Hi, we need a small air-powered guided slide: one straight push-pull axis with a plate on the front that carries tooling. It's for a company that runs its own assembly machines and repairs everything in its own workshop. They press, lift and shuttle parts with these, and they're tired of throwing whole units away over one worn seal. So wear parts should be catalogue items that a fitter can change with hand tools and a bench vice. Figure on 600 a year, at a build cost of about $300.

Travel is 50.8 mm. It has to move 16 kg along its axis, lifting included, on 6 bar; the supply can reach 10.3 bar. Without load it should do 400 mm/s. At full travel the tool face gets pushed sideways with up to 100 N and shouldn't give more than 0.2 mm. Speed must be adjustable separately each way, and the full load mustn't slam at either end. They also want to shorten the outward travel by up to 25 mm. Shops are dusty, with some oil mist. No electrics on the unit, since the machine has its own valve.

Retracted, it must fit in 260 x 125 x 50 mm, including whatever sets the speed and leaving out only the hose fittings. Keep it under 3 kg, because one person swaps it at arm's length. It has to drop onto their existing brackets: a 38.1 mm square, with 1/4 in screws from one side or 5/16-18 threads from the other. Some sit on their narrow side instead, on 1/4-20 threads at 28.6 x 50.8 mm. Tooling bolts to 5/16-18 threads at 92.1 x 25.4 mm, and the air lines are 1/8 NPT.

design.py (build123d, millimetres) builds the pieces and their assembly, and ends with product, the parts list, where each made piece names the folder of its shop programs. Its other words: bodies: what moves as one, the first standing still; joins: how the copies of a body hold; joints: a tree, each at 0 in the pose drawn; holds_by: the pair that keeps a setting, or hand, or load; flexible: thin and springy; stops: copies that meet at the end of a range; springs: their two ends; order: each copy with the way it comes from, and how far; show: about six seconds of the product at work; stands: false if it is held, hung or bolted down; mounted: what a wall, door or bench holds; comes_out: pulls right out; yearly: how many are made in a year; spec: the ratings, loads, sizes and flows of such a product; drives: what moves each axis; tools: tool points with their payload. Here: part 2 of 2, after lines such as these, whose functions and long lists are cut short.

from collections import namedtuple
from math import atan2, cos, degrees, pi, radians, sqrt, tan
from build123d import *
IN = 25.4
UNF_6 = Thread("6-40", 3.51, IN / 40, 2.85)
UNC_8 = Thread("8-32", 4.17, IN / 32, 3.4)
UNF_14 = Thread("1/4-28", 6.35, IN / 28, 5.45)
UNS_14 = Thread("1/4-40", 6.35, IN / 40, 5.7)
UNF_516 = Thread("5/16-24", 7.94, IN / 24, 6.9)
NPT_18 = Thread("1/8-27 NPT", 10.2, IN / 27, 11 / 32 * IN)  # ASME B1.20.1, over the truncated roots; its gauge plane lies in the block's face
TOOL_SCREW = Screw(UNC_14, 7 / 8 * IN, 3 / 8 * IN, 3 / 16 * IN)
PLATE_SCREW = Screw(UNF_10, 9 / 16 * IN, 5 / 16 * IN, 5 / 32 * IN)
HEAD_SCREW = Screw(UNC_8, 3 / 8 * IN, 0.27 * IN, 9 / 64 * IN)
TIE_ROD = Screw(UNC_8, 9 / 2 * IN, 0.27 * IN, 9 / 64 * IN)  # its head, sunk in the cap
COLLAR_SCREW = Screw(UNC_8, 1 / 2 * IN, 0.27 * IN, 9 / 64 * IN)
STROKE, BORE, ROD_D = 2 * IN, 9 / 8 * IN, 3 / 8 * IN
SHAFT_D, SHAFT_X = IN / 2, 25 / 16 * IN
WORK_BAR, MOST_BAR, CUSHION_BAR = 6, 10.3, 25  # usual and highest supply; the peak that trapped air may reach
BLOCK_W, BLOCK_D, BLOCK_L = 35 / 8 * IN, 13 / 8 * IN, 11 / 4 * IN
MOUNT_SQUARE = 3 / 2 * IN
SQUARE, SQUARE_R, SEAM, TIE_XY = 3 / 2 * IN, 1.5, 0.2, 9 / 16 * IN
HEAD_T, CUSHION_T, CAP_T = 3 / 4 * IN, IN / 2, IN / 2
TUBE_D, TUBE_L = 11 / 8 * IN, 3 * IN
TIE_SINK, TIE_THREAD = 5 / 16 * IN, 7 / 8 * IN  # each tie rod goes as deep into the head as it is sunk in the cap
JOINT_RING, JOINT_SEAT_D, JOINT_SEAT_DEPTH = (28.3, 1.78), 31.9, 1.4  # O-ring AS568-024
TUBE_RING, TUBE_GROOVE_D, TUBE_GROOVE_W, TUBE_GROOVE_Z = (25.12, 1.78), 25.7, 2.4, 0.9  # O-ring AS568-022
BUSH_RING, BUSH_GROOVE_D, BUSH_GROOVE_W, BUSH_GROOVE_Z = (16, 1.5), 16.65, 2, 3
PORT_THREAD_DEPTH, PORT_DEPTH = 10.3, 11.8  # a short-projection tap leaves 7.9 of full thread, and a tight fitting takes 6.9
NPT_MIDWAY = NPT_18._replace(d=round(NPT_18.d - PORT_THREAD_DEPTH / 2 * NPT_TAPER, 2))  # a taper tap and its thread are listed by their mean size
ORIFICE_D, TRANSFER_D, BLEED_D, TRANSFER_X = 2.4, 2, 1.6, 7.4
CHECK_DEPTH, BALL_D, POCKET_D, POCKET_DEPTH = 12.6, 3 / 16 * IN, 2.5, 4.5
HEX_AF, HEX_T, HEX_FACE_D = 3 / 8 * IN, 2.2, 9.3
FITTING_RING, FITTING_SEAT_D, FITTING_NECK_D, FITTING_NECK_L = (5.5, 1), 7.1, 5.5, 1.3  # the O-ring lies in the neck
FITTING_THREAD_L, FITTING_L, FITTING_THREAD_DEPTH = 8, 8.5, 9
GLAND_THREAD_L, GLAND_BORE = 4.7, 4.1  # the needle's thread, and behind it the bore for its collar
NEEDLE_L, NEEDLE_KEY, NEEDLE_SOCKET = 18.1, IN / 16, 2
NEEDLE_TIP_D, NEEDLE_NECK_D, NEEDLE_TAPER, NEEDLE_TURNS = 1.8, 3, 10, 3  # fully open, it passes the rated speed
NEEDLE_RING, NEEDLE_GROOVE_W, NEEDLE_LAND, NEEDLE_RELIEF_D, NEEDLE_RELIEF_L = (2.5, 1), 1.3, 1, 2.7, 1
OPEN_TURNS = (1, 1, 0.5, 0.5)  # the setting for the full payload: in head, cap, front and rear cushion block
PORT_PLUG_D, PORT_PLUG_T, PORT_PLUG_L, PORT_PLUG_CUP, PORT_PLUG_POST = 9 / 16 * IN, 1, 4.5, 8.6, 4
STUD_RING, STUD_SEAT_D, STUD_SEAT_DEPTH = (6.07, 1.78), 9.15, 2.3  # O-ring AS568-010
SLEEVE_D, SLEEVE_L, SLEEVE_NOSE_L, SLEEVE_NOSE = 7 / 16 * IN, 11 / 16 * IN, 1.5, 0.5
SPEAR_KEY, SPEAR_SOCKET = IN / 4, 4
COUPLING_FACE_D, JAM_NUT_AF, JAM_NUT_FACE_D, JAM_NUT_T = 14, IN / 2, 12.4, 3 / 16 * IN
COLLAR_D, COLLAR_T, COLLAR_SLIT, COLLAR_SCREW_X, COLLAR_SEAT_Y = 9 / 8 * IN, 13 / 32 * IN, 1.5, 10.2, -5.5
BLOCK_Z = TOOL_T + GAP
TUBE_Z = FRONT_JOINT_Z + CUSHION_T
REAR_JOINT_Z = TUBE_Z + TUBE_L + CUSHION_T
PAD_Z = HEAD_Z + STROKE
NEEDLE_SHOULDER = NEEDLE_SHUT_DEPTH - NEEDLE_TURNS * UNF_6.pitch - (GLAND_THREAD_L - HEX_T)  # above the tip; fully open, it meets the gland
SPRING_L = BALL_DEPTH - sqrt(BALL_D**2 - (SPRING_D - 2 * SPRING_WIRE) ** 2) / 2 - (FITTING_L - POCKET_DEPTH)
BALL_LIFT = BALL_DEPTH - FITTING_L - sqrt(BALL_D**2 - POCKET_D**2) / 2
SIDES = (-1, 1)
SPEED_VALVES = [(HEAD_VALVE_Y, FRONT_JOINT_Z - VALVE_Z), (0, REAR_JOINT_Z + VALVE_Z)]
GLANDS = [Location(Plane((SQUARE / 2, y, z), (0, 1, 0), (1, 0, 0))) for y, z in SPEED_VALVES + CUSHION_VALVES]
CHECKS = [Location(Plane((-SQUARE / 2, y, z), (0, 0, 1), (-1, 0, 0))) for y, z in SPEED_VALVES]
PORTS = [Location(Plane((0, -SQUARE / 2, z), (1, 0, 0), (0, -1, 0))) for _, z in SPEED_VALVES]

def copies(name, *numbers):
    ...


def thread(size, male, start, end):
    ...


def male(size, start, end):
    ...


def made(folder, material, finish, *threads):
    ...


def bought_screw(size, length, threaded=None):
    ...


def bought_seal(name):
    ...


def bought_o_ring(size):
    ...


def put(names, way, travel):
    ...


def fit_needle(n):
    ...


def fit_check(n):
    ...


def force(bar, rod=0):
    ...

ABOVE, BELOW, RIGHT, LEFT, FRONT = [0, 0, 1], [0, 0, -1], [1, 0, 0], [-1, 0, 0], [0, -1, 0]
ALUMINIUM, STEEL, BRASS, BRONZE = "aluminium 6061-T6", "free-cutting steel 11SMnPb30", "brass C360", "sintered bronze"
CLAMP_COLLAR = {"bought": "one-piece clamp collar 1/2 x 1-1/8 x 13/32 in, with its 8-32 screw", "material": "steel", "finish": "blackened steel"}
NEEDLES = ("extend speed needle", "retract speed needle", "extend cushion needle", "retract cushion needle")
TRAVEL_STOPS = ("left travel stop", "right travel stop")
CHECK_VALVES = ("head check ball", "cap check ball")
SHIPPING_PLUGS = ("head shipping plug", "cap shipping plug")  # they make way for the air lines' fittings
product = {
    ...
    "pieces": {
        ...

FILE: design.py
        "Cushion spear": made("cushion_spear", BRASS, "brass", thread(UNF_14, False, [0, 0, 0], [0, 0, SLEEVE_L - SPEAR_SOCKET])),
        "Needle": made("needle", "stainless steel 303", "stainless steel", male(UNF_6, NEEDLE_SHOULDER + NEEDLE_RELIEF_L, NEEDLE_L)),
        "Needle gland": made("needle_gland", BRASS, "nickel", male(UNS_14, -FITTING_NECK_L, -FITTING_THREAD_L),
                             thread(UNF_6, False, [0, 0, HEX_T], [0, 0, HEX_T - GLAND_THREAD_L])),
        "Check plug": made("check_plug", BRASS, "nickel", male(UNS_14, -FITTING_NECK_L, -FITTING_THREAD_L)),
        "Check spring": {"bought": "compression spring 0.088 x 0.008 x 1/4 in, 0.17 N/mm", "material": "stainless steel", "finish": "stainless steel"},
        "Stop collar": {**CLAMP_COLLAR, "threads": [thread(UNC_8, False, [COLLAR_SCREW_X, COLLAR_SLIT / 2, 0], [COLLAR_SCREW_X, COLLAR_D / 3, 0])]},
        "Collar screw": {**CLAMP_COLLAR, "threads": [male(UNC_8, 0, -COLLAR_SCREW.length)]},
        "Bumper": {"bought": "polyurethane cushioning washer 13/32 x 7/8 x 1/16 in, 90 Shore A", "material": "TPU", "finish": "dark grey rubber"},
        "Ball bushing": {"bought": "linear ball bush 1/2 x 7/8 x 1-1/4 in, 510 N", "material": "bearing steel", "finish": "ground steel", "grams": 37},
        "Oil wick": {"bought": "wool felt cord 1/8 in, cut 47 mm long", "material": "felt", "finish": "white felt"},
        "Rod bearing": {"bought": "oil-filled sleeve bearing 3/8 x 1/2 x 1/2 in", "material": BRONZE, "finish": "bronze"},
        "Shaft seal": {**bought_seal("shaft lip seal 1/2 x 3/4 x 1/8 in, nitrile in a steel case"), "grams": 2},
        "Rod wiper": {**bought_seal("rod wiper 3/8 x 5/8 x 1/8 in, nitrile in a steel case"), "grams": 1},
        "Rod seal": bought_seal("U-cup seal 3/8 x 9/16 x 3/32 in, nitrile"),
        "Cushion seal": bought_seal("U-cup seal 7/16 x 5/8 x 3/32 in, nitrile"),
        "Piston seal": bought_seal("U-cup seal 7/8 x 1-1/8 x 1/8 in, nitrile"),
        "Wear ring": {"bought": "split wear ring 1 x 1-1/8 x 3/32 in", "material": "PTFE", "finish": "dark grey plastic", "flexible": True},
        "Joint O-ring": bought_o_ring(JOINT_RING),
        "Tube O-ring": bought_o_ring(TUBE_RING),
        "Bush O-ring": bought_o_ring(BUSH_RING),
        "Piston O-ring": bought_o_ring(STUD_RING),
        "Needle O-ring": bought_o_ring(NEEDLE_RING),
        "Fitting O-ring": bought_o_ring(FITTING_RING),
        "Check ball": bought_seal("ground nitrile ball 3/16 in, 70 Shore A"),
        "Dowel": {"bought": "hardened dowel pin 1/8 x 5/8 in, ASME B18.8.2", "material": "hardened steel", "finish": "ground steel"},
        "Jam nut": {"bought": "hexagon jam nut 5/16-24, ASME B18.2.2", "material": "steel", "finish": "zinc steel",
                    "threads": [thread(UNF_516, False, [0, 0, 0], [0, 0, JAM_NUT_T])]},
        "Tool plate screw": bought_screw(TOOL_SCREW, "7/8"),
        "Plate screw": bought_screw(PLATE_SCREW, "9/16"),
        "Head screw": bought_screw(HEAD_SCREW, "3/8"),
        "Tie rod": bought_screw(TIE_ROD, "4-1/2", TIE_THREAD),
        "Port plug": {"bought": "shipping plug for 1/8 NPT ports", "material": "LDPE", "finish": "#b83440 plastic", "threads": [male(NPT_MIDWAY, 0, -PORT_PLUG_L)]},
    },
    "bodies": {
        "frame": ["Bearing block-1"],
        "carriage": ["Tool plate-1", *copies("Guide shaft", 1, 2), *copies("Tool plate screw", 1, 2, 3), "Rod coupling-1", "Jam nut-1", "Piston rod-1",
                     "Cushion sleeve-1", "Piston O-ring-1", "Piston-1", *copies("Piston seal", 1, 2), "Wear ring-1", "Bumper-1", "Cushion spear-1"],
        **{name: [f"Stop collar-{n}", f"Collar screw-{n}", f"Shock pad-{n}"] for n, name in enumerate(TRAVEL_STOPS, 1)},
        **{name: [f"Needle-{n}", f"Needle O-ring-{n}"] for n, name in enumerate(NEEDLES, 1)},
        **{name: [f"Check ball-{n}"] for n, name in enumerate(CHECK_VALVES, 1)},
        **{name: [f"Port plug-{n}"] for n, name in enumerate(SHIPPING_PLUGS, 1)},
    },
    "joins": [
        *[[f"Shaft seal-{n}", "Bearing block-1", "press"] for n in (1, 2)],
        *[[f"Shaft seal-{n}", "Cylinder plate-1", "press"] for n in (3, 4)],
        ["Dowel-1", "Cylinder plate-1", "press"], ["Rod wiper-1", "Rod bush-1", "press"], ["Rod bearing-1", "Rod bush-1", "press"],
    ],
    "joints": [
        {"name": "stroke", "type": "slide", "on": "frame", "moves": "carriage", "at": [0, 0, BLOCK_Z], "axis": BELOW, "range": [0, STROKE]},
        *[{"name": name, "type": "slide", "on": "carriage", "moves": name, "at": [side * SHAFT_X, 0, PAD_Z], "axis": BELOW, "range": [0, STROKE],
           "comes_out": True, "holds_by": [f"Stop collar-{n}", f"Guide shaft-{n}"]} for n, (name, side) in enumerate(zip(TRAVEL_STOPS, SIDES), 1)],
        *[{"name": name, "type": "screw", "on": "frame", "moves": name, "at": list(at.position), "axis": RIGHT, "pitch": UNF_6.pitch,
           "range": [-360 * turns, 360 * (NEEDLE_TURNS - turns)], "holds_by": [f"Needle O-ring-{n}", f"Needle gland-{n}"]}
          for n, (name, at, turns) in enumerate(zip(NEEDLES, GLANDS, OPEN_TURNS), 1)],
        *[{"name": name, "type": "slide", "on": "frame", "moves": name, "at": list(at.position), "axis": LEFT, "range": [0, BALL_LIFT], "holds_by": "load"}
          for name, at in zip(CHECK_VALVES, CHECKS)],
        *[{"name": name, "type": "screw", "on": "frame", "moves": name, "at": list(at.position), "axis": FRONT, "pitch": round(NPT_18.pitch, 3),
           "range": [0, round(360 * PORT_PLUG_L / NPT_18.pitch)], "comes_out": True} for name, at in zip(SHIPPING_PLUGS, PORTS)],
    ],
    "stops": [
        {"joint": "stroke", "at": 0, "between": ["Bumper-1", "Cushion block-2"]},
        {"joint": "stroke", "at": STROKE, "between": ["Shock pad-1", "Cylinder plate-1"]},
        *[{"joint": name, "at": STROKE, "between": [f"Shock pad-{n}", "Cylinder plate-1"]} for n, name in enumerate(TRAVEL_STOPS, 1)],
        *[{"joint": name, "at": 360 * (end - turns), "between": [f"Needle-{n}", other]}
          for n, (name, turns, seat) in enumerate(zip(NEEDLES, OPEN_TURNS, ("Head-1", "Cap-1", "Cushion block-1", "Cushion block-2")), 1)
          for end, other in ((0, seat), (NEEDLE_TURNS, f"Needle gland-{n}"))],
        *[{"joint": name, "at": at, "between": [f"Check ball-{n}", other]}
          for n, (name, seat) in enumerate(zip(CHECK_VALVES, ("Head-1", "Cap-1")), 1) for at, other in ((0, seat), (BALL_LIFT, f"Check plug-{n}"))],
    ],
    "springs": [{"copy": f"Check spring-{n}", "from": ["frame", list((at * Pos(0, 0, POCKET_DEPTH - FITTING_L)).position)],
                 "to": [name, list((at * Pos(0, 0, POCKET_DEPTH - FITTING_L - SPRING_L)).position)]}
                for n, (name, at) in enumerate(zip(CHECK_VALVES, CHECKS), 1)],
    # The pull at 6 and 10.3 bar, without seal friction; the push is an eighth more. The speed is without load, both speed needles open.
    "drives": [{"joint": "stroke", "by": ["Tube-1", "Piston-1"], "rated": force(WORK_BAR, ROD_D), "peak": force(MOST_BAR, ROD_D),
                "speed": 400, "brake": False}],
    "tools": [{"on": "Tool plate-1", "at": [0, 0, 0], "payload_kg": 16}],
    # Torques in N m: tool plate screws 6, collar screws 5.5, plate screws and spear 4, head screws 2, glands, check plugs and tie rods 1.5.
    # The spear takes thread locker, the air lines' fittings take thread sealant.
    # The tool plate's middle screw is driven with the slide 1/2 in out, where a 9/16 in spanner holds the rod coupling.
    "order": [
        *[{"group": f"needle {n}", "steps": [{"put": [f"Needle-{n}"]}, put(f"Needle O-ring-{n}", LEFT, 12)]} for n in (1, 2, 3, 4)],
        *[{"group": f"needle valve {n}", "steps": [{"put": [f"Needle gland-{n}"]}, put(f"@needle {n}", LEFT, 15), put(f"Fitting O-ring-{n}", LEFT, 18)]}
          for n in (1, 2, 3, 4)],
        *[{"group": f"check plug {n}", "steps": [{"put": [f"Check plug-{n}"]}, put(f"Fitting O-ring-{n + 4}", RIGHT, 10),
                                                 put(f"Check spring-{n}", RIGHT, 10)]} for n in (1, 2)],
        {"group": "rod bush", "steps": [{"put": ["Rod bush-1"]}, put("Rod bearing-1", ABOVE, 20), put("Rod wiper-1", BELOW, 8),
                                        put("Rod seal-1", ABOVE, 8), put("Bush O-ring-1", ABOVE, 8)]},
        {"group": "head", "steps": [{"put": ["Head-1"]}, *fit_check(1), *fit_needle(1)]},
        {"group": "cap", "steps": [{"put": ["Cap-1"]}, *fit_check(2), *fit_needle(2)]},
        *[{"group": f"cushion {n}", "steps": [{"put": [f"Cushion block-{n}"]}, put(f"Cushion seal-{n}", spigot, 10), put(f"Tube O-ring-{n}", spigot, 8),
                                              put(f"Joint O-ring-{n}", joint, 5), *fit_needle(n + 2)]}
          for n, spigot, joint in ((1, ABOVE, BELOW), (2, BELOW, ABOVE))],
        {"group": "piston", "steps": [{"put": ["Piston-1"]}, put("Wear ring-1", ABOVE, 15), put("Piston seal-1", BELOW, 10), put("Piston seal-2", ABOVE, 10),
                                      put("Piston O-ring-1", BELOW, 8)]},
        {"group": "spear", "steps": [{"put": ["Cushion spear-1"]}, put("Bumper-1", BELOW, 8)]},
        {"group": "rod", "steps": [{"put": ["Piston rod-1"]}, put("Cushion sleeve-1", ABOVE, 45), put("@piston", ABOVE, 30), put("@spear", ABOVE, 15)]},
        {"group": "plate", "steps": [{"put": ["Cylinder plate-1"]}, put(copies("Shaft seal", 3, 4), BELOW, 8), put("Dowel-1", ABOVE, 15)]},
        {"group": "cylinder", "steps": [{"put": ["@head"]}, put("@cushion 1", ABOVE, 10), put("@rod", ABOVE, 105), put("Tube-1", ABOVE, 95),
                                        put("@cushion 2", ABOVE, 25), put("@cap", ABOVE, 15), put(copies("Tie rod", 1, 2, 3, 4), ABOVE, 125),
                                        put("@rod bush", BELOW, 75), put("@plate", BELOW, 75),
                                        put(copies("Head screw", 1, 2, 3, 4), BELOW, 20), put("Jam nut-1", BELOW, 20), put("Rod coupling-1", BELOW, 15)]},
        {"group": "carriage", "steps": [{"put": ["Tool plate-1"]}, put(copies("Guide shaft", 1, 2), ABOVE, 10),
                                        put(copies("Tool plate screw", 1, 2), BELOW, 35)]},
        {"put": ["Bearing block-1"]},
        put(copies("Shaft seal", 1, 2), BELOW, 8),
        put(copies("Ball bushing", 1, 2), ABOVE, 70),
        put(copies("Bushing spacer", 1, 2), ABOVE, 40),
        put(copies("Oil wick", 1, 2), ABOVE, 40),
        put(copies("Ball bushing", 3, 4), ABOVE, 40),
        put("@cylinder", ABOVE, 85),
        put(copies("Plate screw", 1, 2, 3, 4), ABOVE, 20),
        put("@carriage", BELOW, 165),
        put("Tool plate screw-3", BELOW, 35),
        put(copies("Shock pad", 1, 2), ABOVE, 30),
        *[put([f"Stop collar-{n}", f"Collar screw-{n}"], ABOVE, 25) for n in (1, 2)],
        put(copies("Port plug", 1, 2), FRONT, 10),
    ],
    "show": [
        {"move": {"stroke": STROKE - IN / 2}, "seconds": 0.6}, {"move": {"stroke": STROKE}, "seconds": 0.6},
        {"move": {"stroke": STROKE}, "seconds": 0.5},
        {"move": {"stroke": IN / 2}, "seconds": 0.6}, {"move": {"stroke": 0}, "seconds": 0.6},
        {"move": {"stroke": 0}, "seconds": 0.4},
        {"move": {"stroke": STROKE}, "seconds": 1}, {"move": {"stroke": STROKE}, "seconds": 0.5}, {"move": {"stroke": 0}, "seconds": 1},
    ],
    "stands": False,
    "mounted": ["Bearing block-1"],
    "spec": {
        "size": [BLOCK_W, BLOCK_D, REAR_JOINT_Z + CAP_T],
        "grams": 2200,
        "mates": [["Head-1", "1/8 NPT"], ["Cap-1", "1/8 NPT"], ["Bearing block-1", f"holes {MOUNT_SQUARE:.1f}"],
                  ["Bearing block-1", "5/16-18"], ["Tool plate-1", "5/16-18"]],
        "loads": [{"in": "Tube-1", "bar": CUSHION_BAR}, {"on": "Tool plate-1", "newtons": 100, "way": FRONT, "at": [0, 0, 0]}],
        "flows": [{"of": "air", "bar": MOST_BAR, "in": [0, PORT_THREAD_DEPTH - SQUARE / 2, z], "out": [0, BORE / 3, chamber], "bore": BLEED_D,
                   "open": {"stroke": STROKE / 2, ball: BALL_LIFT}, "shut": {"stroke": STROKE / 2, ball: 0, needle: -360 * turns}}
                  for (_, z), chamber, ball, needle, turns in zip(SPEED_VALVES, (TUBE_Z + 10, TUBE_Z + TUBE_L - 10), CHECK_VALVES, NEEDLES, OPEN_TURNS)],
        "work": [{"drive": "stroke", "by": "fluid", "out": "stroke", "travel": STROKE, "newtons": 160, "rated": force(WORK_BAR, ROD_D)}],
    },
}
